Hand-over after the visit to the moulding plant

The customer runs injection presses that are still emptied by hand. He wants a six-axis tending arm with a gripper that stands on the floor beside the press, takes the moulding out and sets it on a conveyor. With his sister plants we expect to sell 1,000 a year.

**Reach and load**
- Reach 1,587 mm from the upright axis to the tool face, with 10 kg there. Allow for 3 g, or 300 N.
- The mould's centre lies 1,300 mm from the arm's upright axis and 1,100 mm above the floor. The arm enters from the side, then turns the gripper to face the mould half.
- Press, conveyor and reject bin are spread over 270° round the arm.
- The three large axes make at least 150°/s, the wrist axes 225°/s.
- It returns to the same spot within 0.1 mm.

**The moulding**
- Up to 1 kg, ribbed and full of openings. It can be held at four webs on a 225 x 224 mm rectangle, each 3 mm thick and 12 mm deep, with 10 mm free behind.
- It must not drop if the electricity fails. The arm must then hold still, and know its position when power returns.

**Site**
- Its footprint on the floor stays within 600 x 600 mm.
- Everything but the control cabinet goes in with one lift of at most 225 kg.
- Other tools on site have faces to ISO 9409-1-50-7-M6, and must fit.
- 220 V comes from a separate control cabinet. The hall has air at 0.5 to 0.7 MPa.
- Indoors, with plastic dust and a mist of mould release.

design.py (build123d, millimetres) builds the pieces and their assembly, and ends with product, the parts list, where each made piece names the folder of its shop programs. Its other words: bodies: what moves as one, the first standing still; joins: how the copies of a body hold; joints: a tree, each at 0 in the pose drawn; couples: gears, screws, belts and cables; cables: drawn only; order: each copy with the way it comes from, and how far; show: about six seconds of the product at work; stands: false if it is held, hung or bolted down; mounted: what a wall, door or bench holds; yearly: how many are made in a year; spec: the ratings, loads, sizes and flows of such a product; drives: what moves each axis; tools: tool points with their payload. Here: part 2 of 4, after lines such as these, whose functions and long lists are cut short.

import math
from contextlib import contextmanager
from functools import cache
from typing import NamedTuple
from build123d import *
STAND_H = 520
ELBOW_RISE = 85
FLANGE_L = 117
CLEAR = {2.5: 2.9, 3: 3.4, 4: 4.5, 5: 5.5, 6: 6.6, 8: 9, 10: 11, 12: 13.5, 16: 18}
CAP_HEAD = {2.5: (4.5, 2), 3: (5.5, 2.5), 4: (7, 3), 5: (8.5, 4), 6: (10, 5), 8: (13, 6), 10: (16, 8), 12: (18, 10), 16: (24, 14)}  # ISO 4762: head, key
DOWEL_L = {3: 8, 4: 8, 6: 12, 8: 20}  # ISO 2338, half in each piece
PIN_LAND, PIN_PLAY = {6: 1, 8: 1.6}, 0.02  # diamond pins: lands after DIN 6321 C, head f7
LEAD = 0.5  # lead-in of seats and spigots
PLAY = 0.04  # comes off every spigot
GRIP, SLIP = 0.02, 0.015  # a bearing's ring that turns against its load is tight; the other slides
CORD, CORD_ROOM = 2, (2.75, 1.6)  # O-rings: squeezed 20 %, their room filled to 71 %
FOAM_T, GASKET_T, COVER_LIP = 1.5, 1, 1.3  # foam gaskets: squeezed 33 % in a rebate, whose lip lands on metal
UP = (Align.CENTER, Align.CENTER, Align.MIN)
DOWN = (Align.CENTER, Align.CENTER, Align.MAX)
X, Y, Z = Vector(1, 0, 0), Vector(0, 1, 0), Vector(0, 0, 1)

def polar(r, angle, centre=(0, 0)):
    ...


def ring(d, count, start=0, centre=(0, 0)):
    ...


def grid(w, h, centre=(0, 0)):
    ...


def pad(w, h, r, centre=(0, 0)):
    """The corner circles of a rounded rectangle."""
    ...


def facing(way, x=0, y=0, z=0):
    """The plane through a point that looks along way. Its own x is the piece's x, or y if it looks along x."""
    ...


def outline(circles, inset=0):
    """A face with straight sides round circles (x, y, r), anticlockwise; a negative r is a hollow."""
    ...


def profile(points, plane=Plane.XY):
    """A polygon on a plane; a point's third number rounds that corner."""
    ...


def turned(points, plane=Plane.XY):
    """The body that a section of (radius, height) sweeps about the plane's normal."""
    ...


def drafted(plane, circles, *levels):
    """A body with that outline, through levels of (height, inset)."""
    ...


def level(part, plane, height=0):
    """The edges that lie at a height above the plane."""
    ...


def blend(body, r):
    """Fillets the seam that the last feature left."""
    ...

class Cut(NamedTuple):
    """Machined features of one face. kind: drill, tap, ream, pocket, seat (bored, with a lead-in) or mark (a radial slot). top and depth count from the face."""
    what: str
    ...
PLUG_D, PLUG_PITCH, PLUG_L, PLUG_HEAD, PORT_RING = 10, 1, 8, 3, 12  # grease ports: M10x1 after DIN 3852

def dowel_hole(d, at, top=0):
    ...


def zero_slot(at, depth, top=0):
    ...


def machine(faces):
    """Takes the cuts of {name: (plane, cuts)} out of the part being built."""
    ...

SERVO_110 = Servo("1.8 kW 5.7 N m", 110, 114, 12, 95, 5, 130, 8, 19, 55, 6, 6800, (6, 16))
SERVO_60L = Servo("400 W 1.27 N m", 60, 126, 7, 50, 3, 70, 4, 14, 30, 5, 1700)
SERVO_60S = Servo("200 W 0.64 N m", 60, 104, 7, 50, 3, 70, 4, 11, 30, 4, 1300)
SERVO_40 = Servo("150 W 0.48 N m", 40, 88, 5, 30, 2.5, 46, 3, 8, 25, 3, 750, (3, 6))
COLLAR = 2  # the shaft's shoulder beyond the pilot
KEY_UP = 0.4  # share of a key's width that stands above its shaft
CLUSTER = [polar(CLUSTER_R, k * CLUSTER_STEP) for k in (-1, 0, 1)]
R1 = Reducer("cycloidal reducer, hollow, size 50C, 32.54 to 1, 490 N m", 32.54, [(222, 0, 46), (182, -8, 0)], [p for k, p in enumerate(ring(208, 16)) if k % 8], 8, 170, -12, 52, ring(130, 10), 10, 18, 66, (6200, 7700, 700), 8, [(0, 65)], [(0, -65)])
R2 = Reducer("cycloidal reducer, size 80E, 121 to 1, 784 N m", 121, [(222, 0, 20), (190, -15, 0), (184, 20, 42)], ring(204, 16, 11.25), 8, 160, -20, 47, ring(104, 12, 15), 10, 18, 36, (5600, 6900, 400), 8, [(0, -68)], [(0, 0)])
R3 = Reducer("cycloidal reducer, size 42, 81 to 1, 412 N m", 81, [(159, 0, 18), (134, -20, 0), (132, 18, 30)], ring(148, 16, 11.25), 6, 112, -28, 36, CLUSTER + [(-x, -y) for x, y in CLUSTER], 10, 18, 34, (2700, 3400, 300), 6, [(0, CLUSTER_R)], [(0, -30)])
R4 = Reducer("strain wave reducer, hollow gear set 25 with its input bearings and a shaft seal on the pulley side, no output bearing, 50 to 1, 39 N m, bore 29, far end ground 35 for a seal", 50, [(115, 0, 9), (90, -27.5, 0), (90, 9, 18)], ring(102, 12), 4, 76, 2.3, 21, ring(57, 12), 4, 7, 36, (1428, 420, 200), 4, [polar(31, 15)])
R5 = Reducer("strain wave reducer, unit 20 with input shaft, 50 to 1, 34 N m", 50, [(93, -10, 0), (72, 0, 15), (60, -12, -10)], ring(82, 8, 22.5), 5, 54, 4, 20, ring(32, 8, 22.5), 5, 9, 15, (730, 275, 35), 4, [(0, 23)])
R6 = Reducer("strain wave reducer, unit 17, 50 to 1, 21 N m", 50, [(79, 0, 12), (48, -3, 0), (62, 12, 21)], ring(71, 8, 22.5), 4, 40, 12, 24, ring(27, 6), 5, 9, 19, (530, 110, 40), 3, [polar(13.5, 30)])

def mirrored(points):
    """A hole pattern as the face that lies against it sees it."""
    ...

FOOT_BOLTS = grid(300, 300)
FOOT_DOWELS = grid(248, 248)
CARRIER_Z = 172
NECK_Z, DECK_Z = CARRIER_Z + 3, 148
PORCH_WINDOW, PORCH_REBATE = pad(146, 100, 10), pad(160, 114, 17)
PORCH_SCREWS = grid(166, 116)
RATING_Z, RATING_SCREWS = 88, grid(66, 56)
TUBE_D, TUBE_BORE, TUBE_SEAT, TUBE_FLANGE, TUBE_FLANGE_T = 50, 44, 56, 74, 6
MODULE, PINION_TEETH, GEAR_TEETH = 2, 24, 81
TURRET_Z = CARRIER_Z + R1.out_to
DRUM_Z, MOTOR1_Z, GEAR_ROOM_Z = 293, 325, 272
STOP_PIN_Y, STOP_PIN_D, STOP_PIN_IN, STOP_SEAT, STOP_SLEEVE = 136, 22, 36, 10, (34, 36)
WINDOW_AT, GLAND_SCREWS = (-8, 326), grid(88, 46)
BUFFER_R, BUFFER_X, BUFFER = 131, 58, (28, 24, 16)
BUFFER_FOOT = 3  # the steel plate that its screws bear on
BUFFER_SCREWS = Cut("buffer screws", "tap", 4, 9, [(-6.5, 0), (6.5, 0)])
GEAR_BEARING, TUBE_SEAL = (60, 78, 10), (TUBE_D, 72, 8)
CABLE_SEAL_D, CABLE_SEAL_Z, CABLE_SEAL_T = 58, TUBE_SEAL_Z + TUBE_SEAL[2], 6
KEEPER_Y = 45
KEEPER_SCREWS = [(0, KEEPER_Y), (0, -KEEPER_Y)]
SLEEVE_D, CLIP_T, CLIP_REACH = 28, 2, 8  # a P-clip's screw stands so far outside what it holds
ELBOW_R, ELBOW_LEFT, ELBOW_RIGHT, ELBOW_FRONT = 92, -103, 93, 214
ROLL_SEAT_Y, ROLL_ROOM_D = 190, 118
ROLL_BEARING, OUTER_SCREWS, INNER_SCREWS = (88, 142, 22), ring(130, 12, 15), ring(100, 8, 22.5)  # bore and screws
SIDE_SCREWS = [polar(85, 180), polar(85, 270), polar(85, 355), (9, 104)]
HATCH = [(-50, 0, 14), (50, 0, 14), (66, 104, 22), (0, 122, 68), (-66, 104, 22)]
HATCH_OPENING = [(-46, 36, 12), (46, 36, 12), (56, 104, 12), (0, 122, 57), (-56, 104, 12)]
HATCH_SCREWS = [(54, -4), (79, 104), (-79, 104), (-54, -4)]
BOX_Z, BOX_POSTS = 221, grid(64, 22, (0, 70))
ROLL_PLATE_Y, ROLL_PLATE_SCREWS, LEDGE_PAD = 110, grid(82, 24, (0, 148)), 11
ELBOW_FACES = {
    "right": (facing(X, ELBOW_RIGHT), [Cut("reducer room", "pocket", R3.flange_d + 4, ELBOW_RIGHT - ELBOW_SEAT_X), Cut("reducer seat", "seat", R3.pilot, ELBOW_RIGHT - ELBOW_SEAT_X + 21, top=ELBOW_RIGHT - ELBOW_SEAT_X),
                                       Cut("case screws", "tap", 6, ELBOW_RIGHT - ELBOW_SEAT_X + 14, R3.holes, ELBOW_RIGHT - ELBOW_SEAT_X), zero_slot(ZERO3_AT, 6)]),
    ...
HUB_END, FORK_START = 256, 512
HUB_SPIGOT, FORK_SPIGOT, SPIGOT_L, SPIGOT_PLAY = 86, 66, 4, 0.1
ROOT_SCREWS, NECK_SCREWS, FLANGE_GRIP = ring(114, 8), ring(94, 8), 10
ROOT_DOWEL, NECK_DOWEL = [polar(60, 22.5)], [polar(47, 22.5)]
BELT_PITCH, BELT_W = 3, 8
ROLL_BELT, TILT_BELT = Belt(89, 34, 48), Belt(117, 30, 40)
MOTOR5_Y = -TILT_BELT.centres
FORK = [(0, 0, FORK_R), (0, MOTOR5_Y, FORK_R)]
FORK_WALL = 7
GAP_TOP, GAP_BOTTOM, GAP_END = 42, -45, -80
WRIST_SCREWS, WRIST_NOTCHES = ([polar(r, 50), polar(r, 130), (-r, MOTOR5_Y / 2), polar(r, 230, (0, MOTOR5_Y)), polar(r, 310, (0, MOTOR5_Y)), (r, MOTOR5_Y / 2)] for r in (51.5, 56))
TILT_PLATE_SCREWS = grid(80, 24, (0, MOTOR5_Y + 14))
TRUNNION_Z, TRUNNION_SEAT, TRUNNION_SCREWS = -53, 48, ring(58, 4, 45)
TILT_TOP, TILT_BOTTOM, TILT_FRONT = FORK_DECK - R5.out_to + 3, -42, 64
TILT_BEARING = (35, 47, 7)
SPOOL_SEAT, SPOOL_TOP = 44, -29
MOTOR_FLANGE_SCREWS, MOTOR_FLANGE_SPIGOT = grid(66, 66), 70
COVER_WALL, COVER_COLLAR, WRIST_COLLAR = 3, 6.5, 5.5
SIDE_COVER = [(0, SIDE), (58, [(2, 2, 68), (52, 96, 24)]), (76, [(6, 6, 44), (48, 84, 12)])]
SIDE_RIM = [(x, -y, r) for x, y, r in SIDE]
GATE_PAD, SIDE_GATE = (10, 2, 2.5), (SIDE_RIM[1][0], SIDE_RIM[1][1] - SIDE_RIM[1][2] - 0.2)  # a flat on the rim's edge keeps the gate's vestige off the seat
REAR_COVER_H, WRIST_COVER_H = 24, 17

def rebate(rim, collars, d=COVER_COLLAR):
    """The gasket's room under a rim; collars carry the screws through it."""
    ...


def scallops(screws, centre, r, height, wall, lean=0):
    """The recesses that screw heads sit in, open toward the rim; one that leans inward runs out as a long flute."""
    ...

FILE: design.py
@cache
def side_cover_form(wall=0):
    with BuildPart() as form:
        top = SIDE_COVER[-1][0]
        loft([outline([(x, -y, r) for x, y, r in circles], wall * (0.5 if h == top else 1)).moved(Pos(0, 0, h - wall * h / top)) for h, circles in SIDE_COVER], ruled=True)
        fillet(level(form, Plane.XY, top - wall), 6 - wall)
        scallops(mirrored(SIDE_SCREWS), lambda x, y: (40, -76) if y < -100 else (0, 0), 6.5, top, wall, lean=0.13)
        if wall:
            add(rebate(SIDE_RIM, mirrored(SIDE_SCREWS)))
        else:
            with Locations(SIDE_GATE):
                Box(*GATE_PAD, align=(Align.CENTER, Align.MIN, Align.MIN))
    return form.part


@cache
def rear_cover_form(wall=0):
    with BuildPart() as hump:
        add(drafted(Plane.XY, [(0, 17, 29), (0, 130, 48)], (0, wall), (64, wall + 12)))
        with BuildSketch(Plane.YZ):
            with Locations((104, -172)):
                Circle(230 - wall)
        extrude(amount=60, both=True, mode=Mode.INTERSECT)
        fillet(hump.faces().sort_by(Axis.Z)[-1].edges(), 7 - wall)
    with BuildPart() as form:
        skirt = [(0, wall)] if wall else [(0, 0), (2.5, 0)]
        add(drafted(Plane.XY, HATCH, *skirt, (REAR_COVER_H - wall, wall + 1.5)))
        fillet(level(form, Plane.XY, REAR_COVER_H - wall), 12 - wall)
        add(hump.part)
        blend(form, 4 + wall)
        for screw in HATCH_SCREWS:
            scallops([screw], lambda x, y: (0, y if y > 0 else 40), 5.5 if wall else 6, 30, wall)
            if wall:
                fillet(form.edges(Select.NEW).filter_by_position(Axis.Z, GASKET_T, REAR_COVER_H), wall / 2)  # where the recess meets wall and roof inside
        if wall:
            add(rebate(HATCH, HATCH_SCREWS))
    return form.part


@cache
def wrist_cover_form(wall=0):
    with BuildPart() as form:
        add(drafted(Plane.XY, FORK, (0, wall), (2.5, wall), (WRIST_COVER_H - wall, wall + 1)))
        fillet(level(form, Plane.XY, WRIST_COVER_H - wall), 8 - wall)
        scallops(WRIST_SCREWS, lambda x, y: (0, min(0, max(y, MOTOR5_Y))), 3.6, WRIST_COVER_H + 1, wall)
        if wall:
            add(rebate(FORK, WRIST_SCREWS, WRIST_COLLAR))
    return form.part


def cover(form, screws, size):
    with BuildPart() as shell:
        add(form())
        add(form(COVER_WALL), mode=Mode.SUBTRACT)
        with Locations(*screws):
            Cylinder(CLEAR[size] / 2, COVER_WALL, align=UP, mode=Mode.SUBTRACT)
    return shell.part


def make_side_cover():
    return cover(side_cover_form, mirrored(SIDE_SCREWS), 4)


def make_rear_cover():
    return cover(rear_cover_form, HATCH_SCREWS, 4)


def make_wrist_cover():
    return cover(wrist_cover_form, WRIST_SCREWS, 3)


# ---------------------------------------------------------------- pedestal
STAND_W, STAND_TUBE, STAND_WALL, STAND_R = 430, 50, 3, 4
STAND_TOP_T = 16
LEG_PITCH, FOOT_PLATE_T, LOW_RAIL_Z = 370, 10, 50
LEG_L, RAIL_L = STAND_H - STAND_TOP_T - FOOT_PLATE_T, LEG_PITCH - STAND_TUBE
REGULATOR_X, DOWEL_DEPTH = 114, 12
REGULATOR_SCREWS = [(REGULATOR_X - 10, -195), (REGULATOR_X + 10, -195)]
ANCHORS = [(63, 0), (63, 63), (0, 63)]


class Flat(NamedTuple):
    """A plate from z = 0 up: its outline, what the laser cuts out of it, and what is drilled or tapped afterwards."""
    circles: list
    t: float
    windows: list = []
    cuts: list = []


def holes(d, points):
    return [[(x, y, d / 2)] for x, y in points]


def slots(d, travel, points):
    return [[(x, y - travel / 2, d / 2), (x, y + travel / 2, d / 2)] for x, y in points]


def shifted(points, x=0, y=0):
    return [(u + x, v + y) for u, v in points]


def shrunk(circles, inset):
    return [(x, y, r - inset) for x, y, r in circles]


def plate(flat):
    with BuildPart() as part:
        extrude(outline(flat.circles), flat.t, dir=Z)
        for window in flat.windows:
            extrude(outline(window), flat.t, dir=Z, mode=Mode.SUBTRACT)
        if flat.cuts:
            machine({"top": (Plane.XY.offset(flat.t), flat.cuts)})
    return part.part


STAND_TOP = Flat(pad(STAND_W, STAND_W, 3), STAND_TOP_T, cuts=[Cut("foot bolts", "tap", 16, STAND_TOP_T, FOOT_BOLTS), Cut("regulator", "tap", 5, 10, REGULATOR_SCREWS),
                                                                Cut("dowels", "ream", 8, DOWEL_DEPTH, FOOT_DOWELS[::2])])
STAND_FOOT = Flat(pad(114, 114, 3, (28, 28)), FOOT_PLATE_T, holes(CLEAR[12], ANCHORS))


def make_stand_top():
    return plate(STAND_TOP)


def make_stand_foot():
    return plate(STAND_FOOT)


def square_tube(length):
    with BuildPart() as tube:
        with BuildSketch():
            RectangleRounded(STAND_TUBE, STAND_TUBE, STAND_R)
            RectangleRounded(STAND_TUBE - 2 * STAND_WALL, STAND_TUBE - 2 * STAND_WALL, STAND_R - STAND_WALL, mode=Mode.SUBTRACT)
        extrude(amount=length)
    return tube.part


def make_stand_leg():
    return square_tube(LEG_L)


def make_stand_rail():
    return square_tube(RAIL_L)


# ---------------------------------------------------------------- plates and boards
CONNECTOR_X, CONNECTOR_CUTOUT, CONNECTOR_SCREWS = -18, (68, 50), grid(102, 72)
CELL_D, CELL_L, CELL_X, CELL_Y = 14.5, 50, 44, -15
HOLDER_H, HOLDER_FLOOR, CELL_ROWS = 15, 0.4, (-8, 8)
CLAMP_SCREWS = [(0, -20.5), (0, 20.5)]
BOARD_W, BOARD_H, BOARD_T, BOARD_LIFT = 50, 38, 1.6, 7
BOARD_PLUGS, PLUG_H = {"J1": (0, -13), "J2": (-8, 12), "J3": (8, 12)}, 6
BOARD_SCREWS, BOARD_AT = grid(42, 30), (CELL_X - 2, 29)
ROLL_MOTOR_Z = ELBOW_RISE + ROLL_BELT.centres
GLAND_D = 40
GLAND_HOLE = GLAND_D + 0.5
RATING = Flat(pad(74, 64, 3), 1, holes(CLEAR[3], RATING_SCREWS))
BATTERY_CLAMP = Flat(pad(30, 50, 4), 1.5, holes(CLEAR[3], CLAMP_SCREWS))
BOARD = Flat(pad(BOARD_W, BOARD_H, 2), BOARD_T, holes(3.2, BOARD_SCREWS))
GLAND_PLATE = Flat(pad(102, 60, 5), 3, holes(CLEAR[4], GLAND_SCREWS) + holes(GLAND_HOLE, [(0, 0)]))
GLAND_FLANGE = Flat([(0, 0, 41)], 3, holes(CLEAR[4], ELBOW_FACES["gland"][1][1].at) + holes(GLAND_HOLE, [(0, 0)]))
WASHER_PLATE = Flat([*[(x, y, 10) for x, y in CLUSTER], (0, 0, -31.5)], 2, holes(10.5, CLUSTER))
ROLL_PLATE = Flat([(42, -27, 5), (42, 6, 5), (24, 24, 6), (-24, 24, 6), (-42, 6, 5), (-42, -27, 5)], 4,
                  holes(SERVO_60L.pilot + 0.3, [(0, 0)]) + slots(CLEAR[4], 4, shifted(ROLL_PLATE_SCREWS, y=-ROLL_MOTOR_Z)), [Cut("motor screws", "tap", 4, 4, SERVO_60L.holes())])
TILT_PLATE = Flat([(0, 0, 46), (41, 31, 5), (-41, 31, 5)], 4,
                  holes(SERVO_60S.pilot + 0.3, [(0, 0)]) + slots(CLEAR[4], 4, shifted(TILT_PLATE_SCREWS, y=-MOTOR5_Y)), [Cut("motor screws", "tap", 4, 4, SERVO_60S.holes())])
# gaskets, and the seal that grips the harness where it leaves axis 1
GASKET_PLAY = 0.3
WRIST_GASKET = Flat(shrunk(FORK, COVER_LIP + GASKET_PLAY), FOAM_T, [[(*p, WRIST_COLLAR / 2) for p in notch] for notch in zip(WRIST_SCREWS, WRIST_NOTCHES)] + [shrunk(FORK, FORK_WALL + 1.5)])
SIDE_GASKET = Flat(shrunk(SIDE_RIM, COVER_LIP + GASKET_PLAY), FOAM_T,
                   [[(k * x, k * y, (COVER_COLLAR + GASKET_PLAY) / 2) for k in (1, 1.16)] for x, y in mirrored(SIDE_SCREWS)] + [shrunk(SIDE_RIM, 17)])
REAR_GASKET = Flat(shrunk(HATCH, COVER_LIP + GASKET_PLAY), FOAM_T, holes(COVER_COLLAR + GASKET_PLAY, HATCH_SCREWS) + [HATCH_OPENING])
PORCH_GASKET = Flat(shrunk(PORCH_REBATE, GASKET_PLAY), FOAM_T, [PORCH_WINDOW])
# the harness through axis 1: power and encoder of motor 1, the same of motor 2, and the power and encoder trunks, each laced from the four leads of axes 3 to 6
POWER_D, ENCODER_D, TRUNKS, BUNDLE_D, SLIT = 11, 6, (15, 10), 30, 0.15
BUNDLE = [(*polar((BUNDLE_D - d) / 2, angle), d) for d, angle in ((POWER_D, 160), (ENCODER_D, 206), (POWER_D, 67), (ENCODER_D, 114), (TRUNKS[0], 268), (TRUNKS[1], 0))]
# each trunk comes up three diameters behind its way in the turret's gland; the thicker one has begun its bend, and its hole is drawn out to suit
LANES, LEAN = [(-12.5, 5.5, POWER_D), (-16.5, -3.5, ENCODER_D), (5, 12.5, POWER_D), (-6, 15, ENCODER_D), (-6.5, -10, TRUNKS[0]), (9, 1, TRUNKS[1])], 1.2
CABLE_SEAL = Flat([(0, 0, CABLE_SEAL_D / 2 + 0.7)], CABLE_SEAL_T, [[(x + shift, y, 0.45 * d) for shift in ((0, LEAN) if d == TRUNKS[0] else (0,))] for x, y, d in LANES])
# the same in the fork's neck, for the power and encoder leads of motors 5 and 6
WRIST_LANES = [(12 * side, z, d) for side, d in ((1, 5), (-1, 4)) for z in (4, -8)]
WRIST_SEAL = CABLE_SEAL._replace(windows=[[(x, y, 0.45 * d)] for x, y, d in WRIST_LANES])
KEEPER = Flat([(0, KEEPER_Y, 6), (-13, 24, 4), (0, 0, -23), (13, 24, 4)], 2, holes(CLEAR[4], KEEPER_SCREWS[:1]))
# the bracket that holds the harness behind the base connector
BRACKET_W, BRACKET_L, BRACKET_T, BRACKET_FOOT, BRACKET_DROP = 60, 85, 2, 17, 28
BRACKET_SCREWS, CLIP_AT = [(-20, -10), (20, -10)], (BUNDLE_D / 2 + CLIP_REACH, 75)
CONNECTOR_PLATE = Flat(pad(180, 130, 5), 5, holes(CLEAR[5], PORCH_SCREWS) + [pad(*CONNECTOR_CUTOUT, 3, (CONNECTOR_X, 0))],
                       [Cut("connector", "tap", 5, 5, shifted(CONNECTOR_SCREWS, CONNECTOR_X)), Cut("bracket", "tap", 4, 5, shifted(BRACKET_SCREWS, CONNECTOR_X, -BRACKET_DROP)),
                        Cut("board and clamp", "tap", 3, 5, shifted(BOARD_SCREWS, *BOARD_AT) + shifted(CLAMP_SCREWS, CELL_X, CELL_Y))])
SENSOR_SCREWS, SENSOR_X, SENSOR_HOLES = [(0, -9), (0, 9)], 31, [(6, -12.7), (6, 12.7)]
SENSOR_PLATE = Flat(pad(54, 36, 2, (15, 0)), 2, holes(CLEAR[5], SENSOR_SCREWS), [Cut("sensor screws", "tap", 3, 2, shifted(SENSOR_HOLES, SENSOR_X))])


def make_connector_plate():
    return plate(CONNECTOR_PLATE)


def make_rating_plate():
    return plate(RATING)


def make_battery_clamp():
    return plate(BATTERY_CLAMP)


def make_battery_board():
    return plate(BOARD)


def make_valve_board():
    return plate(BOARD)


def make_gland_plate():
    return plate(GLAND_PLATE)


def make_gland_flange():
    return plate(GLAND_FLANGE)


def make_washer_plate():
    return plate(WASHER_PLATE)


def make_roll_motor_plate():
    return plate(ROLL_PLATE)


def make_tilt_motor_plate():
    return plate(TILT_PLATE)


def make_wrist_gasket():
    return plate(WRIST_GASKET)


def make_side_gasket():
    return plate(SIDE_GASKET)


def make_rear_gasket():
    return plate(REAR_GASKET)


def make_base_gasket():
    return plate(PORCH_GASKET)


def slit_grommet(flat):
    """Slit from the rim to each hole, so that it goes round the finished harness."""
    with BuildPart() as grommet:
        add(plate(flat))
        with Locations(*[Plane((x, y, 0), x_dir=(x, y, 0)) for (x, y, _), *_ in flat.windows]):
            Box(CABLE_SEAL_D / 2, SLIT, flat.t, align=(Align.MIN, Align.CENTER, Align.MIN), mode=Mode.SUBTRACT)
    return grommet.part


def make_cable_grommet():
    return slit_grommet(CABLE_SEAL)


def make_wrist_grommet():
    return slit_grommet(WRIST_SEAL)


def make_grommet_keeper():
    return plate(KEEPER)


def make_harness_bracket():
    t = BRACKET_T
    with BuildPart() as bracket:
        extrude(profile([(0, -BRACKET_FOOT), (t, -BRACKET_FOOT), (t, 0, t), (BRACKET_L, 0), (BRACKET_L, t), (0, t, 2 * t)], facing(X)), BRACKET_W / 2, both=True)
        fillet(bracket.edges().filter_by(Axis.Z).group_by(Axis.Y)[-1] + bracket.edges().filter_by(Axis.Y).group_by(Axis.Z)[0], t)
        machine({"foot": (facing(-Y), [Cut("screws", "drill", CLEAR[4], t, BRACKET_SCREWS)]), "leg": (facing(Z, z=t), [Cut("clip screw", "tap", 4, t, [CLIP_AT])])})
    return bracket.part


def make_sensor_plate():
    return plate(SENSOR_PLATE)


# ---------------------------------------------------------------- turned pieces
class Round(NamedTuple):
    """Outside and bore as steps of (diameter, from, to) along z, and what is drilled afterwards."""
    outside: list
    bore: list
    faces: dict = {}
    ramps: dict = {}  # longer lead-ins: {(1 outside or -1 in the bore, z): (across, along)}

    def wall(self, steps, side):
        """The steps as a line of (radius, z), with a lead-in on each edge that stands out."""
        line = []
        for k, (d, start, end) in enumerate(steps):
            free = [not 0 <= n < len(steps) or side * (d - steps[n][0]) > 4 * LEAD for n in (k - 1, k + 1)]
            (a, rise), (b, fall) = (self.ramps.get((side, z), (LEAD, LEAD)) for z in (start, end))
            line += [(d / 2 - side * a, start), (d / 2, start + rise)] if free[0] else [(d / 2, start)]
            line += [(d / 2, end - fall), (d / 2 - side * b, end)] if free[1] else [(d / 2, end)]
        return line


def revolved(piece):
    with BuildPart() as part:
        revolve(profile(piece.wall(piece.outside, 1) + piece.wall(piece.bore, -1)[::-1], Plane.XZ), Axis.Z)
        machine(piece.faces)
    return part.part


GEAR_Z, GEAR_W, BACKLASH = 250, 18, 0.08
GEAR_SEAT_D, GEAR_SCREWS = 100, ring(86, 6)
PINION_TOP, PINION_WEB = MOTOR1_Z - SERVO_110.pilot_l - COLLAR, MOTOR1_Z - SERVO_110.shaft_l - 1
ROLL_OUT, ROLL_IN = ROLL_SEAT_Y + R4.out_to, ROLL_SEAT_Y - 33.5
ROLL_IN_D, ROLL_IN_SCREWS, ROLL_BORE, ROLL_RIM_D = 42, ring(35.5, 6), 29, 50
RACE_D, OUTER_HEADS = 111, 6
HUB_SEAT = ELBOW_FRONT + ROLL_BEARING[2]  # a shoulder of the hub lies on the inner ring
HUB_BACK = HUB_SEAT + 1  # and its back runs clear of the outer ring
ROLL_SEAL, ROLL_SEAL_END = (35, 45, 7), ROLL_OUT + 8  # in the hub, on the end of the hollow input
PULLEY_FACE, PULLEY_HUB, PULLEY_RIM, PULLEY_LAND, GROOVE_W, GROOVE_DEPTH = 10, 7.5, 1.2, 0.38, 1.9, 1.3
ROLL_PULLEY_Y = ROLL_IN - 35
GUIDE_D, GUIDE_SEAT, GUIDE_Y, HUB_WEB = 27, 40, 106, ROLL_OUT + 19
TOOL_D, TOOL_RECESS, TOOL_SCREWS, TOOL_DOWEL = 63, (31.5, 6), ring(50, 8, 90)[1:], [(0, 25)]  # ISO 9409-1-50-7-M6: 63 h8, 31.5 H7, 6 H7
TOOL_T, TOOL_HEADS = 16, 11.5  # the heads of its screws lie under the recess
MOTOR_FLANGE_W, MOTOR_FLANGE_R, MOTOR_FLANGE_LIP, MOTOR_FLANGE_T = 78, 6, 2.5, FLANGE_L - TOOL_T - R6.out_to - TILT_FRONT
SPACER_L, TOOL_PLATE_T = 39, 10

# the cable tube is pressed into the base; its O-ring seals on the carrier, and the lip seal runs on its hardened and ground end
TUBE_RING, TUBE_STEPS = 68, (DECK_Z, CARRIER_Z - TUBE_FLANGE_T, CARRIER_Z - CORD_ROOM[1], CARRIER_Z - 0.2, CABLE_SEAL_Z - 15, CABLE_SEAL_Z - 1)
CABLE_TUBE = Round(list(zip((TUBE_SEAT + 0.06, TUBE_FLANGE, TUBE_RING, TUBE_D + 1, TUBE_D), TUBE_STEPS, TUBE_STEPS[1:])), [(TUBE_BORE, TUBE_STEPS[0], TUBE_STEPS[-1])],
                   ramps={(1, TUBE_STEPS[-1]): (1.8, 3.2), (-1, TUBE_STEPS[0]): (3, 3)})  # for the lip after ISO 6194, and for the cables
# the stop pin of axis 1 is left soft: it bends in a crash, and is then renewed
STOP_PIN_STEPS = [TURRET_Z + STOP_SEAT + z for z in (-STOP_SLEEVE[1] - 4, -STOP_SLEEVE[1], STOP_PIN_IN)]
STOP_PIN = Round(list(zip((28, STOP_PIN_D - 0.1), STOP_PIN_STEPS, STOP_PIN_STEPS[1:])), [(CLEAR[8], STOP_PIN_STEPS[0], STOP_PIN_STEPS[-1])])
CENTRE_GEAR = Round([(MODULE * (GEAR_TEETH + 2), GEAR_Z, GEAR_Z + GEAR_W), (65, GEAR_Z + GEAR_W, GEAR_ROOM_Z), (GEAR_BEARING[0] + GRIP, GEAR_ROOM_Z, GEAR_ROOM_Z + 9)],
                    [(GEAR_SEAT_D, GEAR_Z, GEAR_Z + 2), (54, GEAR_Z + 2, GEAR_ROOM_Z + 9)],
                    {"top": (facing(Z, z=GEAR_Z + GEAR_W), [Cut("screws", "drill", CLEAR[5], GEAR_W, GEAR_SCREWS), Cut("counterbores", "pocket", 10, 6, GEAR_SCREWS)])})
PINION = Round([(MODULE * (PINION_TEETH + 2), GEAR_Z - 1, GEAR_Z + GEAR_W + 1), (36, GEAR_Z + GEAR_W + 1, PINION_TOP)], [(26, GEAR_Z - 1, PINION_WEB), (SERVO_110.shaft, PINION_WEB, PINION_TOP)])
HUB_HEADS = 8
ROLL_HUB = Round([(ROLL_BEARING[0] - PLAY, ROLL_OUT - 2, HUB_SEAT), (RACE_D - 1, HUB_SEAT, HUB_BACK), (ROLL_BEARING[1], HUB_BACK, HUB_END), (HUB_SPIGOT - SPIGOT_PLAY, HUB_END, HUB_END + SPIGOT_L)],
                 [(R4.out_d, ROLL_OUT - 2, ROLL_OUT), (ROLL_SEAL[1], ROLL_OUT, ROLL_SEAL_END), (GUIDE_SEAT, ROLL_SEAL_END, HUB_WEB), (70, HUB_WEB, HUB_END + SPIGOT_L)],
                 {"front": (facing(Z, z=HUB_END), [Cut("forearm screws", "tap", 5, 12, ROOT_SCREWS), Cut("output screws", "drill", CLEAR[4], HUB_END - ROLL_OUT, R4.out_holes, HUB_END - HUB_WEB),
                                                   Cut("bearing screws", "drill", CLEAR[5], HUB_END - HUB_SEAT, INNER_SCREWS), Cut("counterbores", "pocket", 10, HUB_HEADS, INNER_SCREWS), dowel_hole(4, ROOT_DOWEL)]),
                  "output": (facing(-Z, z=ROLL_OUT), [dowel_hole(R4.dowel_d, mirrored(R4.dowel))]), "back": (facing(-Z, z=HUB_BACK), [zero_slot((0, ROLL_BEARING[1] / 2), 8)])})
WIRE_GUIDE = Round([(GUIDE_D, GUIDE_Y, ROLL_SEAL_END + 1), (GUIDE_SEAT + 0.08, ROLL_SEAL_END + 1, HUB_WEB), (46, HUB_WEB, HUB_WEB + 3)], [(20, GUIDE_Y, HUB_WEB + 3)],
                   ramps={(-1, GUIDE_Y): (2.4, 7), (-1, HUB_WEB + 3): (2.4, 7)})  # both mouths are flared
ROLL_PULLEY = Round([(2 * (ROLL_BELT.radii[1] - PULLEY_LAND), ROLL_PULLEY_Y, ROLL_PULLEY_Y + 9), (ROLL_RIM_D, ROLL_PULLEY_Y + 9, ROLL_IN + 3)], [(ROLL_BORE, ROLL_PULLEY_Y, ROLL_IN), (ROLL_IN_D, ROLL_IN, ROLL_IN + 3)],
                    {"back": (facing(-Z, z=ROLL_PULLEY_Y), [Cut("screws", "drill", 3.6, ROLL_IN - ROLL_PULLEY_Y, ROLL_IN_SCREWS)])})
PULLEY_FLANGE = Flat([(0, 0, ROLL_RIM_D / 2)], 1, holes(ROLL_BORE, [(0, 0)]) + holes(CLEAR[3], ROLL_IN_SCREWS))
FLOAT = 0.3  # the trunnion centres itself on its bearing before its screws are tightened
TRUNNION_END, TRUNNION_HEADS = TRUNNION_Z - 7, 4.2  # its screws are sunk, and its bore flared, under the leads of motor 6
TRUNNION = Round([(70, TRUNNION_END, TRUNNION_Z), (TRUNNION_SEAT - FLOAT, TRUNNION_Z, GAP_BOTTOM), (38.5, GAP_BOTTOM, TILT_BOTTOM - FLOAT), (TILT_BEARING[0] - SLIP, TILT_BOTTOM - FLOAT, TILT_BOTTOM + TILT_BEARING[2])],
                 [(27, TRUNNION_END, TILT_BOTTOM + TILT_BEARING[2])],
                 {"flange": (facing(-Z, z=TRUNNION_END), [Cut("screws", "drill", CLEAR[4], TRUNNION_Z - TRUNNION_END, TRUNNION_SCREWS), Cut("counterbores", "pocket", 8, TRUNNION_HEADS, TRUNNION_SCREWS)])},
                 {(-1, TRUNNION_END): (7, 13), (1, TRUNNION_END): (1.2, 1.2)})
# the spool turns with the tilting body: it lines the trunnion, and the leads of motor 6 leave by its cut-away side and are tied to the half that stands
SPOOL_D, SPOOL_END, SPOOL_WINDOW, SPOOL_TIE_Z = 26, -73, -48, -61
SPOOL = Round([(SPOOL_D, SPOOL_END, SPOOL_TOP - 5), (SPOOL_SEAT + 0.1, SPOOL_TOP - 5, SPOOL_TOP)], [(22, SPOOL_END, SPOOL_TOP)],
              {"back": (facing(-X, -SPOOL_D / 2, 0, SPOOL_TIE_Z), [Cut("tie hole", "drill", 3, 3)])}, {(-1, SPOOL_TOP): (3, 3)})
TOOL_FLANGE = Round([(TOOL_D - PLAY, -TOOL_T - 2, 0)], [(R6.out_d, -TOOL_T - 2, -TOOL_T), (12, -TOOL_T, -TOOL_RECESS[1]), (TOOL_RECESS[0], -TOOL_RECESS[1], 0)],
                    {"face": (Plane.XY, [Cut("counterbores", "pocket", 9, TOOL_HEADS, R6.out_holes), Cut("output screws", "drill", CLEAR[5], TOOL_T, R6.out_holes, TOOL_HEADS), Cut("tool screws", "tap", 6, 13, TOOL_SCREWS),
                                         dowel_hole(6, TOOL_DOWEL), Cut("output dowel", "ream", R6.dowel_d, TOOL_T, R6.dowel, TOOL_RECESS[1]), zero_slot((-TOOL_D / 2 - 2, 0), 10)])})
TOOL_SPACER = Round([(70, -3, SPACER_L), (24.8, SPACER_L, SPACER_L + 4)], [(TOOL_D, -3, 0), (16, 0, SPACER_L + 4)],
                    {"back": (facing(-Z), [Cut("tool screws", "drill", CLEAR[6], SPACER_L, mirrored(TOOL_SCREWS)), Cut("dowels", "ream", 6, SPACER_L, mirrored(TOOL_DOWEL))])})
MOTOR_FLANGE_FACES = {
    "front": (facing(Z, z=MOTOR_FLANGE_T), [Cut("reducer seat", "seat", R6.pilot, 4), Cut("motor pilot", "seat", SERVO_40.pilot, MOTOR_FLANGE_T + MOTOR_FLANGE_LIP, top=4), Cut("reducer screws", "tap", 4, 9, R6.holes),
                                            Cut("flange screws", "drill", CLEAR[4], MOTOR_FLANGE_T, MOTOR_FLANGE_SCREWS), zero_slot((-MOTOR_FLANGE_W / 2, 0), 8)]),
    "back": (facing(-Z, z=-MOTOR_FLANGE_LIP), [Cut("motor screws", "tap", 3, 6, SERVO_40.holes())]),
    "side": (facing(-X, -MOTOR_FLANGE_W / 2, 0, MOTOR_FLANGE_T / 2), [Cut("zero mark screws", "tap", 4, 7, [(-24, 0), (24, 0)])])}

def tooth_gaps(teeth, start, end):
    """Takes involute tooth gaps of 20 degrees out of the blank being built."""
    pitch_r = MODULE * teeth / 2
    base_r, root_r, tip_r = pitch_r * math.cos(math.radians(20)), pitch_r - 1.25 * MODULE, pitch_r + MODULE + 0.3

    def involute(r):
        angle = math.acos(min(base_r / r, 1))
        return math.tan(angle) - angle

    radii = [root_r + (tip_r - root_r) * k / 5 for k in range(6)]
    flank = [polar(r, math.degrees((math.pi * MODULE / 2 + BACKLASH) / (2 * pitch_r) + involute(r) - involute(pitch_r))) for r in radii]
    other = mirrored(flank)
    gap = Face(Wire([Edge.make_spline([Vector(p) for p in flank]), Edge.make_line(flank[-1], other[-1]), Edge.make_spline([Vector(p) for p in other[::-1]]), Edge.make_line(other[0], flank[0])]))
    add([Solid.extrude(gap, Z * (end - start)).moved(Pos(0, 0, start) * Rot(0, 0, 360 * (k + 0.5) / teeth)) for k in range(teeth)], mode=Mode.SUBTRACT)


def belt_grooves(teeth, start, end):
    """Takes the grooves for a round-tooth belt out of the blank being built."""
    r = teeth * BELT_PITCH / (2 * math.pi) - PULLEY_LAND
    groove = Solid.extrude(outline([(r - GROOVE_DEPTH + GROOVE_W / 2, 0, GROOVE_W / 2), (r + 1, 0, GROOVE_W / 2)]), Z * (end - start))
    add([groove.moved(Pos(0, 0, start) * Rot(0, 0, 360 * k / teeth)) for k in range(teeth)], mode=Mode.SUBTRACT)


def keyway_top(shaft, key):
    return shaft / 2 + KEY_UP * key + 0.4


def keyway(shaft, key, start, end):
    with Locations((0, 0, start)):
        Box(keyway_top(shaft, key), key, end - start, align=(Align.MIN, Align.CENTER, Align.MIN), mode=Mode.SUBTRACT)


def parallel_key(shaft, key, start, end):
    with Locations((0, 0, start)):
        Box(shaft / 2 + KEY_UP * key, key - 0.03, end - start, align=(Align.MIN, Align.CENTER, Align.MIN))


def make_cable_tube():
    return revolved(CABLE_TUBE)


def make_stop_pin():
    return revolved(STOP_PIN)


def make_pulley_flange():
    return plate(PULLEY_FLANGE)


def make_centre_gear():
    with BuildPart() as gear:
        add(revolved(CENTRE_GEAR))
        tooth_gaps(GEAR_TEETH, *CENTRE_GEAR.outside[0][1:])
    return gear.part


def make_pinion():
    with BuildPart() as gear:
        add(revolved(PINION))
        tooth_gaps(PINION_TEETH, *PINION.outside[0][1:])
        keyway(SERVO_110.shaft, SERVO_110.key, PINION_WEB, PINION_TOP)
    return gear.part


def make_roll_hub():
    return revolved(ROLL_HUB)


def make_wire_guide():
    return revolved(WIRE_GUIDE)


def make_roll_pulley():
    with BuildPart() as pulley:
        add(revolved(ROLL_PULLEY))
        belt_grooves(ROLL_BELT.large, ROLL_PULLEY_Y, ROLL_PULLEY_Y + BELT_W + 0.8)
    return pulley.part


def make_trunnion():
    return revolved(TRUNNION)


def make_lead_spool():
    with BuildPart() as spool:
        add(revolved(SPOOL))
        with Locations((0, 0, SPOOL_WINDOW)):
            Box(SPOOL_D, 2 * SPOOL_D, SPOOL_WINDOW - SPOOL_END, align=(Align.MIN, Align.CENTER, Align.MAX), mode=Mode.SUBTRACT)
    return spool.part


def make_tool_flange():
    return revolved(TOOL_FLANGE)


def make_tool_spacer():
    return revolved(TOOL_SPACER)


def make_motor_flange():
    with BuildPart() as flange:
        with BuildSketch():
            RectangleRounded(MOTOR_FLANGE_W, MOTOR_FLANGE_W, MOTOR_FLANGE_R)
        extrude(amount=MOTOR_FLANGE_T)
        Cylinder((MOTOR_FLANGE_SPIGOT - PLAY) / 2, MOTOR_FLANGE_LIP, align=DOWN)
        machine(MOTOR_FLANGE_FACES)
    return flange.part


# ---------------------------------------------------------------- valve box: origin in the middle of the tray's underside
BOX_Y, BOX_W, BOX_L, BOX_H, BOX_T, BOX_BEND = 39, 158, 172, 92, 1.5, 10
TRAY_T, TRAY_W, TRAY_L, TRAY_LIP, TRAY_WALL = 3, BOX_W - 4, BOX_L - 2 * BOX_T - 0.6, 18, 46
TRAY_LIP_W, TRAY_WALL_Y, TRAY_FLOOR = 138, (-76, 12), (TRAY_W - 5 * TRAY_T, TRAY_L - 5 * TRAY_T)
BOX_SCREWS = [(x, 9) for x in (-62, 0, 62)]
PORT_Z, SIGNAL_Y, AIR_Y, SIGNAL_HOLE, AIR_HOLE, OUTLET_HOLE = 26, -56, -6, 20.4, 16.4, 14.4
HOOD_SLOTS = [(SIGNAL_Y, 32, 44), (AIR_Y, 24, 40)]  # middle, width, height
OUTLETS, SENSOR_HOLE = [(59, 42), (59, 66)], (36, 68)
VALVE_AT, VALVE_SCREWS, VALVE_BOARD_AT = (0, -6), [(-9.5, 15), (9.5, -15)], (46, -52)
TRAY_WINDOWS = holes(CLEAR[6], shifted(BOX_POSTS, y=-BOX_Y)) + holes(OUTLET_HOLE, OUTLETS) + holes(8, [SENSOR_HOLE])
TRAY_TAPS = shifted(VALVE_SCREWS, *VALVE_AT) + shifted(BOARD_SCREWS, *VALVE_BOARD_AT)
END_X, END_TOP = BOX_W / 2 - BOX_T - 0.1, BOX_H - BOX_T - 0.1
BOX_END = Flat([(END_X - BOX_BEND, END_TOP - BOX_BEND, BOX_BEND), (BOX_BEND - END_X, END_TOP - BOX_BEND, BOX_BEND), (1 - END_X, 1, 1), (END_X - 1, 1, 1)], BOX_T, holes(CLEAR[3], BOX_SCREWS))


def channel(width, height, t, r, plane):
    """The section of a sheet bent to a U, standing on the plane's x axis."""
    a = width / 2
    return profile([(-a, height), (-a, 0, r + t), (a, 0, r + t), (a, height), (a - t, height), (a - t, t, r), (t - a, t, r), (t - a, height)], plane)


def make_box_tray():
    with BuildPart() as tray:
        extrude(channel(TRAY_W, TRAY_WALL, TRAY_T, TRAY_T, facing(-Y, y=TRAY_WALL_Y[0])), TRAY_WALL_Y[1] - TRAY_WALL_Y[0], dir=Y)
        split(bisect_by=facing(-X))
        extrude(channel(TRAY_L, TRAY_LIP, TRAY_T, TRAY_T, facing(X)), TRAY_LIP_W / 2, both=True)
        with Locations((-TRAY_FLOOR[0] / 2, 0)):
            Box((TRAY_W + TRAY_FLOOR[0]) / 2, TRAY_FLOOR[1], TRAY_T, align=(Align.MIN, Align.CENTER, Align.MIN))
        for window in TRAY_WINDOWS + holes(3, TRAY_TAPS):
            extrude(outline(window), TRAY_T, dir=Z, mode=Mode.SUBTRACT)
        for y, d in ((SIGNAL_Y, SIGNAL_HOLE), (AIR_Y, AIR_HOLE)):
            with Locations(facing(-X, -TRAY_W / 2, y, PORT_Z)):
                Hole(d / 2, TRAY_T)
        with Locations(*[facing(Y, x, 0, z) for x, z in BOX_SCREWS]):
            Cylinder(1.5, BOX_L, mode=Mode.SUBTRACT)
    return tray.part


def make_box_hood():
    with BuildPart() as hood:
        extrude(channel(BOX_W, BOX_H, BOX_T, BOX_BEND, facing(Y, z=BOX_H)), BOX_L / 2, both=True)
        for y, w, h in HOOD_SLOTS:
            with BuildSketch(facing(X, -BOX_W / 2, y)):
                RectangleRounded(w, 2 * h, 3)
            extrude(amount=BOX_T, mode=Mode.SUBTRACT)
    return hood.part


def make_box_end():
    return plate(BOX_END)


# ---------------------------------------------------------------- gripper: z out of the tool flange
BAR, UPRIGHT_X, UPRIGHT_L, CROSSBAR_Y = 25, 88, 272, 55
BAR_Z, CROSSBAR_L = SPACER_L + TOOL_PLATE_T + BAR / 2, 2 * UPRIGHT_X - BAR
SLOT = [(3.1, 0), (3.1, 2), (5.7, 2), (5.7, 4), (2.8, 7.5)]  # half of it: across, deep
BAR_BORE = 4.2
BAR_OUTLINE = [tuple(Vector(u, v - BAR / 2).rotate(Axis.Z, 90 * k))[:2] for k in range(4) for u, v in [(0.8 - BAR / 2, 0), *[(-u, v) for u, v in SLOT], *SLOT[::-1], (BAR / 2 - 0.8, 0)]]
UPRIGHT_SCREWS, CROSSBAR_SCREWS = grid(2 * UPRIGHT_X, 80), grid(100, 2 * CROSSBAR_Y)
TOOL_PLATE = Flat(pad(2 * UPRIGHT_X + BAR, 2 * CROSSBAR_Y + BAR, 4), TOOL_PLATE_T, holes(25.1, [(0, 0)]),
                  [Cut("tool screws", "drill", CLEAR[6], TOOL_PLATE_T, TOOL_SCREWS), Cut("bar screws", "drill", CLEAR[5], TOOL_PLATE_T, UPRIGHT_SCREWS + CROSSBAR_SCREWS),
                   Cut("dowel", "ream", 6, TOOL_PLATE_T, TOOL_DOWEL)])
GRIP_W, GRIP_Y, GRIP_SCREWS = 24, 112, [(-8, 0), (8, 0)]
GRIP_X = UPRIGHT_X + (BAR + GRIP_W) / 2
JAW_Y, JAW_Z, JAW_OPEN = 8, 27, 20
TANG_W, TANG_T, TANG_L, FINGER_SCREW_Z = 12, 6, 30, 22
FINGER_W, FINGER_BACK = 22, 7.5
FINGER_FACE = 0.3 - JAW_Y
HOOK = [(FINGER_FACE + y, z) for y, z in ((1, 66), (0, 64), (0, 60), (1.5, 60), (1.5, 46), (0, 44))]  # closes behind a web of the moulding
FINGER = [(FINGER_FACE, 11), (FINGER_BACK, 11), (FINGER_BACK, 44), (FINGER_BACK - 2, 47), (FINGER_BACK, 50), (FINGER_BACK - 1, 66), *HOOK]  # from the jaw's pivot


def slotted_bar(length):
    with BuildPart() as bar:
        with BuildSketch():
            Polygon(*BAR_OUTLINE, align=None)
            Circle(BAR_BORE / 2, mode=Mode.SUBTRACT)
        extrude(amount=length / 2, both=True)
    return bar.part


def make_upright():
    return slotted_bar(UPRIGHT_L)


def make_crossbar():
    return slotted_bar(CROSSBAR_L)


def make_tool_plate():
    return plate(TOOL_PLATE)


def make_finger():
    with BuildPart() as finger:
        extrude(profile(FINGER, facing(X)), FINGER_W / 2, both=True)
        Box(TANG_W + 0.4, TANG_T + 0.4, TANG_L + 0.2, align=UP, mode=Mode.SUBTRACT)
        with Locations(facing(Y, z=FINGER_SCREW_Z)):
            Cylinder(CLEAR[3] / 2, FINGER_BACK, align=UP, mode=Mode.SUBTRACT)
    return finger.part


# ---------------------------------------------------------------- bought: motors, origin on the flange, shaft along z
CAP_L, SOCKET_D, SOCKET_L = 40, 22, 10
SOCKETS = [facing(Y, 0, 69, -62), facing(Y, 0, 46, -135)]  # power with brake, encoder
PLUG_ELBOW, PLUG_TAIL = 46, 44


def rod(d, start, end, mode=Mode.ADD, at=((0, 0),)):
    with Locations(*[(x, y, start) for x, y in at]):
        Cylinder(d / 2, end - start, align=UP, mode=mode)


def o_ring_groove(d, z):
    add(turned(grid(2 * CORD_ROOM[1], CORD_ROOM[0], (d / 2, z))), mode=Mode.SUBTRACT)


def outlet_size(servo):
    """Motors 3 and 4 have two keyed sockets with flat plugs, motors 5 and 6 two clamped outlets with flying leads; all lead toward the motor's back."""
    return (9, 5.5, 14) if servo in (SERVO_60S, SERVO_40) else (13, 10, 20)


def terminals(servo):
    """The middles of these: power with brake, then encoder."""
    w, h, _ = outlet_size(servo)
    return [(side * (w + 1) / 2, (servo.frame + h) / 2, -0.42 * servo.length) for side in (-1, 1)]


def screw_heads(plane, at, d=5):
    """The small screws of a bought unit."""
    with Locations(*[plane.location * Pos(x, y) for x, y in at]):
        Cylinder(d / 2, 1.5, align=UP)


def make_motor(servo):
    half, corner = servo.frame / 2, servo.holes()[0][0] - CAP_HEAD[servo.screw][0] / 2 - 2
    with BuildPart() as motor:
        with BuildSketch():
            RectangleRounded(servo.frame, 2 * corner, 2)
            RectangleRounded(2 * corner, servo.frame, 2)
            Circle(min(half - 1, servo.circle / 2 - CAP_HEAD[servo.screw][0] / 2 - 2))
        extrude(amount=-servo.length)
        extrude(outline(pad(servo.frame, servo.frame, servo.frame / 10)), servo.flange, dir=-Z)
        rod(CLEAR[servo.screw], -servo.flange, 0, Mode.SUBTRACT, servo.holes())
        rod(servo.pilot - PLAY, 0, servo.pilot_l)
        if servo == SERVO_110:
            with Locations(*[Rot(0, 0, 90 * k) * Pos(half, y, -60) for k in (0, 2, 3) for y in (-30, -23, 23, 30)]):
                Box(4, 3, 88, mode=Mode.SUBTRACT)  # cooling grooves
            for z in (-servo.flange - 1, -72):  # seams of flange, stator and brake housing
                with BuildSketch(Plane.XY.offset(z)):
                    Rectangle(servo.frame + 2, servo.frame + 2)
                    Rectangle(servo.frame - 1.2, servo.frame - 1.2, mode=Mode.SUBTRACT)
                extrude(amount=-0.8, mode=Mode.SUBTRACT)
            with BuildSketch(Plane.XY.offset(-servo.length)) as cap:  # encoder cap
                Rectangle(76, 72)
                chamfer(cap.vertices(), 10)
                with Locations((0, 23)):
                    Rectangle(38, 46)
            extrude(amount=-CAP_L)
            with Locations(SOCKETS[0]):
                Box(38, 38, 15, align=DOWN)
            with Locations(facing(Y, 0, half, -98)):
                Box(22, 20, 12)  # lid of the brake's terminals
            with Locations(*SOCKETS):
                Cylinder(SOCKET_D / 2, SOCKET_L, align=UP)
            for plane in SOCKETS:
                screw_heads(plane, grid(29, 29))
            screw_heads(facing(-Z, z=-servo.length - CAP_L), grid(60, 56))
            rod(4, -servo.length, 6 - servo.length, Mode.SUBTRACT, grid(96, 62) + grid(62, 96))
        else:
            with Locations(*terminals(servo)):
                Box(*outlet_size(servo))
        rod(half + 1, 10 - servo.length, -8, Mode.SUBTRACT)
        rod(servo.shaft + 4.1, -8, servo.pilot_l, Mode.SUBTRACT)
    return motor.part


def make_motor_rotor(servo):
    with BuildPart() as rotor:
        rod(servo.frame / 2, 10.1 - servo.length, -8.1)
        rod(servo.shaft + 4, -9, servo.pilot_l + COLLAR)
        rod(servo.shaft - 0.01, 0, servo.shaft_l)
        chamfer(rotor.edges().sort_by(Axis.Z)[-1], LEAD)
        parallel_key(servo.shaft, servo.key, servo.pilot_l + COLLAR + 2, servo.shaft_l - 3)
        if servo.end_thread:
            rod(servo.end_thread[0], servo.shaft_l - servo.end_thread[1], servo.shaft_l, Mode.SUBTRACT)
    return rotor.part


def make_motor_plug():
    with BuildPart() as plug:
        add(turned([(0, 0), (16, 0), (16, 14), (14, 15), (14, 18), (15.5, 19), (15.5, 27), (13, 29), (13, PLUG_ELBOW + 13, 10), (0, PLUG_ELBOW + 13)]))
        add(turned([(0, 0), (11.5, 0), (11.5, 22), (14, 24), (14, 38), (9, PLUG_TAIL), (0, PLUG_TAIL)], facing(X, z=PLUG_ELBOW)))
        rod(SOCKET_D, 0, SOCKET_L + 1, Mode.SUBTRACT)
    return plug.part


# ---------------------------------------------------------------- bought: reducers, origin on the flange's seat
def input_span(servo, gap):
    """From the motor shaft's shoulder to the far end of the input gear, for a motor that stands gap behind the seat."""
    return servo.pilot_l + COLLAR - gap, servo.shaft_l + (5 if servo == SERVO_40 else 18) - gap


def make_reducer_case(unit):
    with BuildPart() as case:
        for k, (d, start, end) in enumerate(unit.case):
            rod(d - PLAY * (k == 1), start, end)
        ends = case.edges().filter_by(GeomType.CIRCLE).group_by(Axis.Z)
        chamfer(ends[0] + ends[-1], 0.8)
        rod(CLEAR[unit.screw], *unit.case[0][1:], Mode.SUBTRACT, unit.holes)
        rod(unit.out_d + 0.5, unit.out_from - 0.3, unit.out_to, Mode.SUBTRACT)
        rod(unit.bore, -40, unit.out_to, Mode.SUBTRACT)
        if unit in (R1, R2, R3, R4):
            o_ring_groove(unit.pilot, -4)
        if unit == R1:
            add(turned(grid(1.6, 1, (unit.flange_d / 2, unit.flange_t - 10))), mode=Mode.SUBTRACT)  # seam of its lower ring
    return case.part


def make_reducer_output(unit):
    with BuildPart() as output:
        rod(unit.out_d - PLAY, unit.out_from, unit.out_to)
        chamfer(output.edges().filter_by(GeomType.CIRCLE), LEAD)
        rod(unit.out_screw, unit.out_to - unit.out_thread, unit.out_to, Mode.SUBTRACT, unit.out_holes)
        rod(unit.bore, unit.out_from, unit.out_to if unit in (R1, R4) else unit.out_to - 6, Mode.SUBTRACT)
        machine({"output": (facing(Z, z=unit.out_to), [dowel_hole(unit.dowel_d, unit.dowel)])})
        if unit.port:
            rod(8, unit.out_from, unit.out_to, Mode.SUBTRACT, unit.port)
    return output.part


def make_centre_sleeve():
    with BuildPart() as sleeve:
        rod(R1.bore - 0.5, -20, 24)
        rod(GEAR_SEAT_D - PLAY, TURRET_Z - GEAR_Z - 2, -18)
        rod(5, -28, -18, Mode.SUBTRACT, GEAR_SCREWS)
        Hole(27)
    return sleeve.part


def make_input_gear(unit, servo, gap):
    start, end = input_span(servo, gap)
    with BuildPart() as gear:
        rod(unit.bore - 0.5, start, end)
        rod(servo.shaft, start, servo.shaft_l + 1 - gap, Mode.SUBTRACT)
        keyway(servo.shaft, servo.key, start, servo.shaft_l + 1 - gap)
        Hole(CLEAR[servo.end_thread[0]] / 2)
    return gear.part


def make_hollow_input():
    start = ROLL_IN - ROLL_SEAT_Y
    with BuildPart() as shaft:
        rod(R4.bore - 0.5, start, R4.out_to - 1)
        rod(ROLL_SEAL[0], start, ROLL_SEAL_END - 1 - ROLL_SEAT_Y)
        chamfer(shaft.edges().sort_by(Axis.Z)[-1], 1.5)
        rod(ROLL_IN_D - PLAY, start, start + 5.6)
        rod(3, start, start + 5.6, Mode.SUBTRACT, ROLL_IN_SCREWS)
        Hole(ROLL_BORE / 2)
    return shaft.part


INPUT_SHAFT, INPUT_KEY = 10, 3


def make_input_shaft():
    with BuildPart() as shaft:
        rod(R5.bore - 0.5, -13, 3.5)
        rod(INPUT_SHAFT - 0.01, -32, -13)
        parallel_key(INPUT_SHAFT, INPUT_KEY, -30, -14)
    return shaft.part


def make_roller_outer_ring():
    _, d, width = ROLL_BEARING
    with BuildPart() as outer:
        rod(d, 0, width)
        chamfer(outer.edges().filter_by(GeomType.CIRCLE), LEAD)
        Hole(RACE_D / 2 + 0.05)
        rod(CLEAR[5], 0, width, Mode.SUBTRACT, OUTER_SCREWS)
        rod(9.2, width - OUTER_HEADS, width, Mode.SUBTRACT, OUTER_SCREWS)
    return outer.part


def make_roller_inner_ring():
    bore, _, width = ROLL_BEARING
    with BuildPart() as inner:
        rod(RACE_D, -width, 0)
        Hole(bore / 2)
        rod(5, -11, 0, Mode.SUBTRACT, INNER_SCREWS)
    return inner.part


# ---------------------------------------------------------------- bought: belts and pulleys
PULLEY_MID = PULLEY_HUB + PULLEY_RIM + PULLEY_FACE / 2
SET_SCREW_L = 4


def make_pulley(teeth, bore, key, flanged):
    """One pulley of each belt has two flanges and guides it; the other is plain, so that the belt slides on."""
    d = teeth * BELT_PITCH / math.pi - 2 * PULLEY_LAND
    end = 2 * PULLEY_MID - PULLEY_HUB
    with BuildPart() as pulley:
        rod(d, PULLEY_HUB, end)
        belt_grooves(teeth, PULLEY_HUB, end)
        rod(d - 5, 0, PULLEY_HUB)
        if flanged:
            for z in (PULLEY_HUB, end - PULLEY_RIM):
                rod(d + 4.5, z, z + PULLEY_RIM)
        Hole(bore / 2)
        keyway(bore, key, 0, end)
        with Locations(facing(X, z=PULLEY_HUB / 2)):
            Cylinder(2, d, align=UP, mode=Mode.SUBTRACT)
    return pulley.part


def make_belt(belt):
    """Small pulley at the origin, large one along x."""
    wheels = [(0, 0, belt.radii[0]), (belt.centres, 0, belt.radii[1])]
    line = outline(wheels).outer_wire()
    tooth = [(-0.95, 0), (-0.6, 0.85), (0, 1.15), (0.6, 0.85), (0.95, 0)]
    first = line.param_at_point((-belt.radii[0], 0, 0))
    spots = [((first + (k + u / BELT_PITCH) / belt.teeth) % 1, PULLEY_LAND + h) for k in range(belt.teeth) for u, h in tooth]
    inside = Wire.make_polygon([line @ t + Z.cross(line % t) * h for t, h in spots])
    with BuildPart() as band:
        extrude(outline(wheels, -0.8), BELT_W / 2, both=True)
        add(Solid.extrude(Face(inside), Z * BELT_W).moved(Pos(0, 0, -BELT_W / 2)), mode=Mode.SUBTRACT)
    return band.part


# ---------------------------------------------------------------- bought: fasteners, bearings, seals and fittings
def hexagon(flats, start, end, mode=Mode.ADD, plane=Plane.XY):
    extrude(profile(ring(flats / math.cos(math.pi / 6), 6), plane.offset(start)), end - start, dir=plane.z_dir, mode=mode)


def make_screw(d, length):
    head, key = CAP_HEAD[d]
    with BuildPart() as screw:
        revolve(profile([(0, -length), (d / 2, -length), (d / 2, 0), (head / 2, 0), (head / 2, 0.9 * d), (head / 2 - 0.1 * d, d), (0, d)], Plane.XZ), Axis.Z)
        hexagon(key, 0.45 * d, d, Mode.SUBTRACT)
    return screw.part


def make_set_screw():
    with BuildPart() as screw:
        rod(4, -SET_SCREW_L, 0)
        hexagon(2, -2, 0, Mode.SUBTRACT)
    return screw.part


def make_grease_plug():
    with BuildPart() as plug:
        rod(PLUG_D, -PLUG_L, 0)
        rod(14, 0, PLUG_HEAD)
        hexagon(5, -2, PLUG_HEAD, Mode.SUBTRACT)
    return plug.part


LUG_T, LUG_L, LUG_BARREL = 0.8, 11.3, 4


def make_earth_lug():
    with BuildPart() as lug:
        extrude(outline([(0, 0, 4.75), (6, 0, 1.5)]), LUG_T, dir=Z)
        with Locations(facing(X, LUG_L, 0, LUG_BARREL / 2 + 0.1)):
            Cylinder(LUG_BARREL / 2, 4.8, align=DOWN)
        Hole(2.65)
    return lug.part


def make_ring(bore, d, width):
    with BuildPart() as part:
        rod(d, 0, width)
        if bore:
            Hole(bore / 2)
    return part.part


def make_diamond_pin(d):
    """The round shank lies under z = 0; the head bears only on its two lands, along y."""
    r, half, land = d / 2, DOWEL_L[d] / 2, PIN_LAND[d] / 2
    shank, head = r + GRIP / 2, r - PIN_PLAY / 2
    corner = math.sqrt(head ** 2 - land ** 2)
    relief = [(land, r), (land, corner), (0.7 * r, 0), (land, -corner), (land, -r), (d, -r), (d, r)]
    with BuildPart() as pin:
        revolve(profile([(0, -half), (shank - LEAD, -half), (shank, LEAD - half), (shank, 0), (head, 0), (head, half - 2 * LEAD), (head - LEAD, half), (0, half)], Plane.XZ), Axis.Z)
        for side in (1, -1):
            extrude(profile([(side * x, y) for x, y in relief]), half, dir=Z, mode=Mode.SUBTRACT)
    return pin.part


def make_lip_seal(shaft, d, width):
    a, b = shaft / 2, d / 2
    return turned([(b, 0), (b, width), (a + 1.5, width), (a + 1, width / 2), (a, 2.5), (a, 1.5), (a + 2.5, 1.5), (a + 3, width - 2), (b - 2, width - 2), (b - 2, 0)])


def make_o_ring(bore):
    with BuildPart() as seal:
        Torus((bore + CORD) / 2, CORD / 2)
    return seal.part


def make_anchor():
    """What stands above the floor: stud, washer and nut."""
    with BuildPart() as anchor:
        rod(12, 0, FOOT_PLATE_T + 24)
        rod(24, FOOT_PLATE_T, FOOT_PLATE_T + 2.5)
        hexagon(18, FOOT_PLATE_T + 2.5, FOOT_PLATE_T + 13)
    return anchor.part


def make_slot_nut():
    with BuildPart() as nut:
        extrude(profile([(5.4, -2), (5.4, -3.8), (3.4, -6.2), (-3.4, -6.2), (-5.4, -3.8), (-5.4, -2), (-2.95, -2), (-2.95, -0.8), (2.95, -0.8), (2.95, -2)], Plane.XZ), 6, both=True)
        Hole(2.5)
    return nut.part


def make_buffer():
    with BuildPart() as buffer:
        Box(*BUFFER, align=UP)
        fillet(buffer.edges().filter_by(Axis.Z), 2)
        rod(CLEAR[4], 0, BUFFER[2], Mode.SUBTRACT, BUFFER_SCREWS.at)
        rod(7.5, BUFFER_FOOT, BUFFER[2], Mode.SUBTRACT, BUFFER_SCREWS.at)
    return buffer.part


def make_cell_holder():
    with BuildPart() as holder:
        Box(CELL_L + 5, 2 * CELL_D + 5, HOLDER_H, align=UP)
        with Locations(*[(0, y, HOLDER_FLOOR) for y in CELL_ROWS]):
            Box(CELL_L + 0.6, CELL_D + 0.1, HOLDER_H, align=UP, mode=Mode.SUBTRACT)
    return holder.part


GLAND_L, GLAND_THREAD, GLAND_INSERT, EARTH_D = 36, 10, 8, 3
GLAND_WAYS = ((-3.2, 5.5, TRUNKS[0]), (8.8, 1, TRUNKS[1]), (-10, -4, EARTH_D))  # x, y and size of what runs in the sleeve
ELBOW_WAYS = ((0, 5.5, TRUNKS[0]), (0, -8.5, TRUNKS[1]))


def make_gland(ways):
    with BuildPart() as gland:
        rod(GLAND_D, -GLAND_THREAD, 0)
        rod(54, 0, 3)  # sealing collar
        hexagon(46, 3, GLAND_INSERT)
        add(turned([(0, GLAND_INSERT), (22.5, GLAND_INSERT), (22.5, GLAND_L, 6), (0, GLAND_L)]))
        hexagon(46, 13, 25)  # cap nut
        rod(SLEEVE_D, GLAND_INSERT, GLAND_L, Mode.SUBTRACT)
        rod(GLAND_D - 6, -GLAND_THREAD, 0, Mode.SUBTRACT)
        for x, y, d in ways:
            rod(d, 0, GLAND_INSERT, Mode.SUBTRACT, [(x, y)])
    return gland.part


CLIP_W, CLIP_NUT = 15, 6


def make_p_clip(d, screw, nut=False):
    """Its tab lies on z = 0, its screw at the origin; what it holds runs along y."""
    reach = d / 2 + CLIP_REACH
    with BuildPart() as clip:
        extrude(outline(pad(reach + 9, CLIP_W - 1, 2, (1.5 - reach / 2, 0))), CLIP_T, dir=Z)
        with Locations(facing(Y, -reach, 0, d / 2 + CLIP_T)):
            Cylinder(d / 2 + CLIP_T - 0.2, CLIP_W)
            Cylinder(d / 2 - 0.2, CLIP_W, mode=Mode.SUBTRACT)  # its lining squeezes the cables
        if nut:
            hexagon(8, CLIP_T, CLIP_NUT)
        Hole((screw if nut else CLEAR[screw]) / 2)
    return clip.part


LEAD_PLUG_D, ENCODER_PLUG_D, LEAD_PLUG_L, TWIN_PITCH, TWIN_Z = 11, 9.5, 40, 21, 7


def make_lead_plug(d):
    """Plug and socket, mated, each with its cable clamp."""
    r, end = d / 2, LEAD_PLUG_L
    return turned([(0, 0), (r - 1.5, 0), (r, 2), (r, 17), (r - 0.6, 17), (r - 0.6, 18), (r + 0.5, 18), (r + 0.5, 26), (r, 26), (r, end - 2), (r - 1.5, end), (0, end)])


def make_twin_clip(d):
    with BuildPart() as clip:
        Box(TWIN_PITCH + 4, 10, CLIP_T, align=UP)
        with Locations(*[facing(Y, side * TWIN_PITCH / 2, 0, TWIN_Z) for side in (1, -1)]):
            Cylinder(d / 2 + 1.1, 10)
            Cylinder(d / 2, 10, mode=Mode.SUBTRACT)
        split(bisect_by=facing(-Z, z=TWIN_Z + 2.5))
        Hole(CLEAR[4] / 2)
    return clip.part


def make_dust_cap(socket_d):
    r = socket_d / 2
    with BuildPart() as cap:
        add(turned([(0, 0), (r + 2, 0, 1.5), (r + 2, 11), (r, 11), (r, 2), (0, 2)]))
        rod(2, 0, 11, Mode.SUBTRACT, ring(socket_d + 5, 12, 15))
    return cap.part


def make_grommet():
    return turned([(1.4, -1.5), (4.2, -1.5), (4.8, 0), (4, 0), (4, TRAY_T), (5.5, TRAY_T), (5.5, TRAY_T + 1.5), (1.4, TRAY_T + 1.5)])


def make_lock_nut(d, flats):
    with BuildPart() as nut:
        hexagon(flats, 0, 5)
        Hole(d / 2)
    return nut.part


def make_bulkhead(hose, thread, flats):
    with BuildPart() as fitting:
        rod(thread, -14, 0)
        hexagon(flats, 0, 5)
        rod(thread - 2, 5, 14)
        Hole(hose / 2)
    return fitting.part
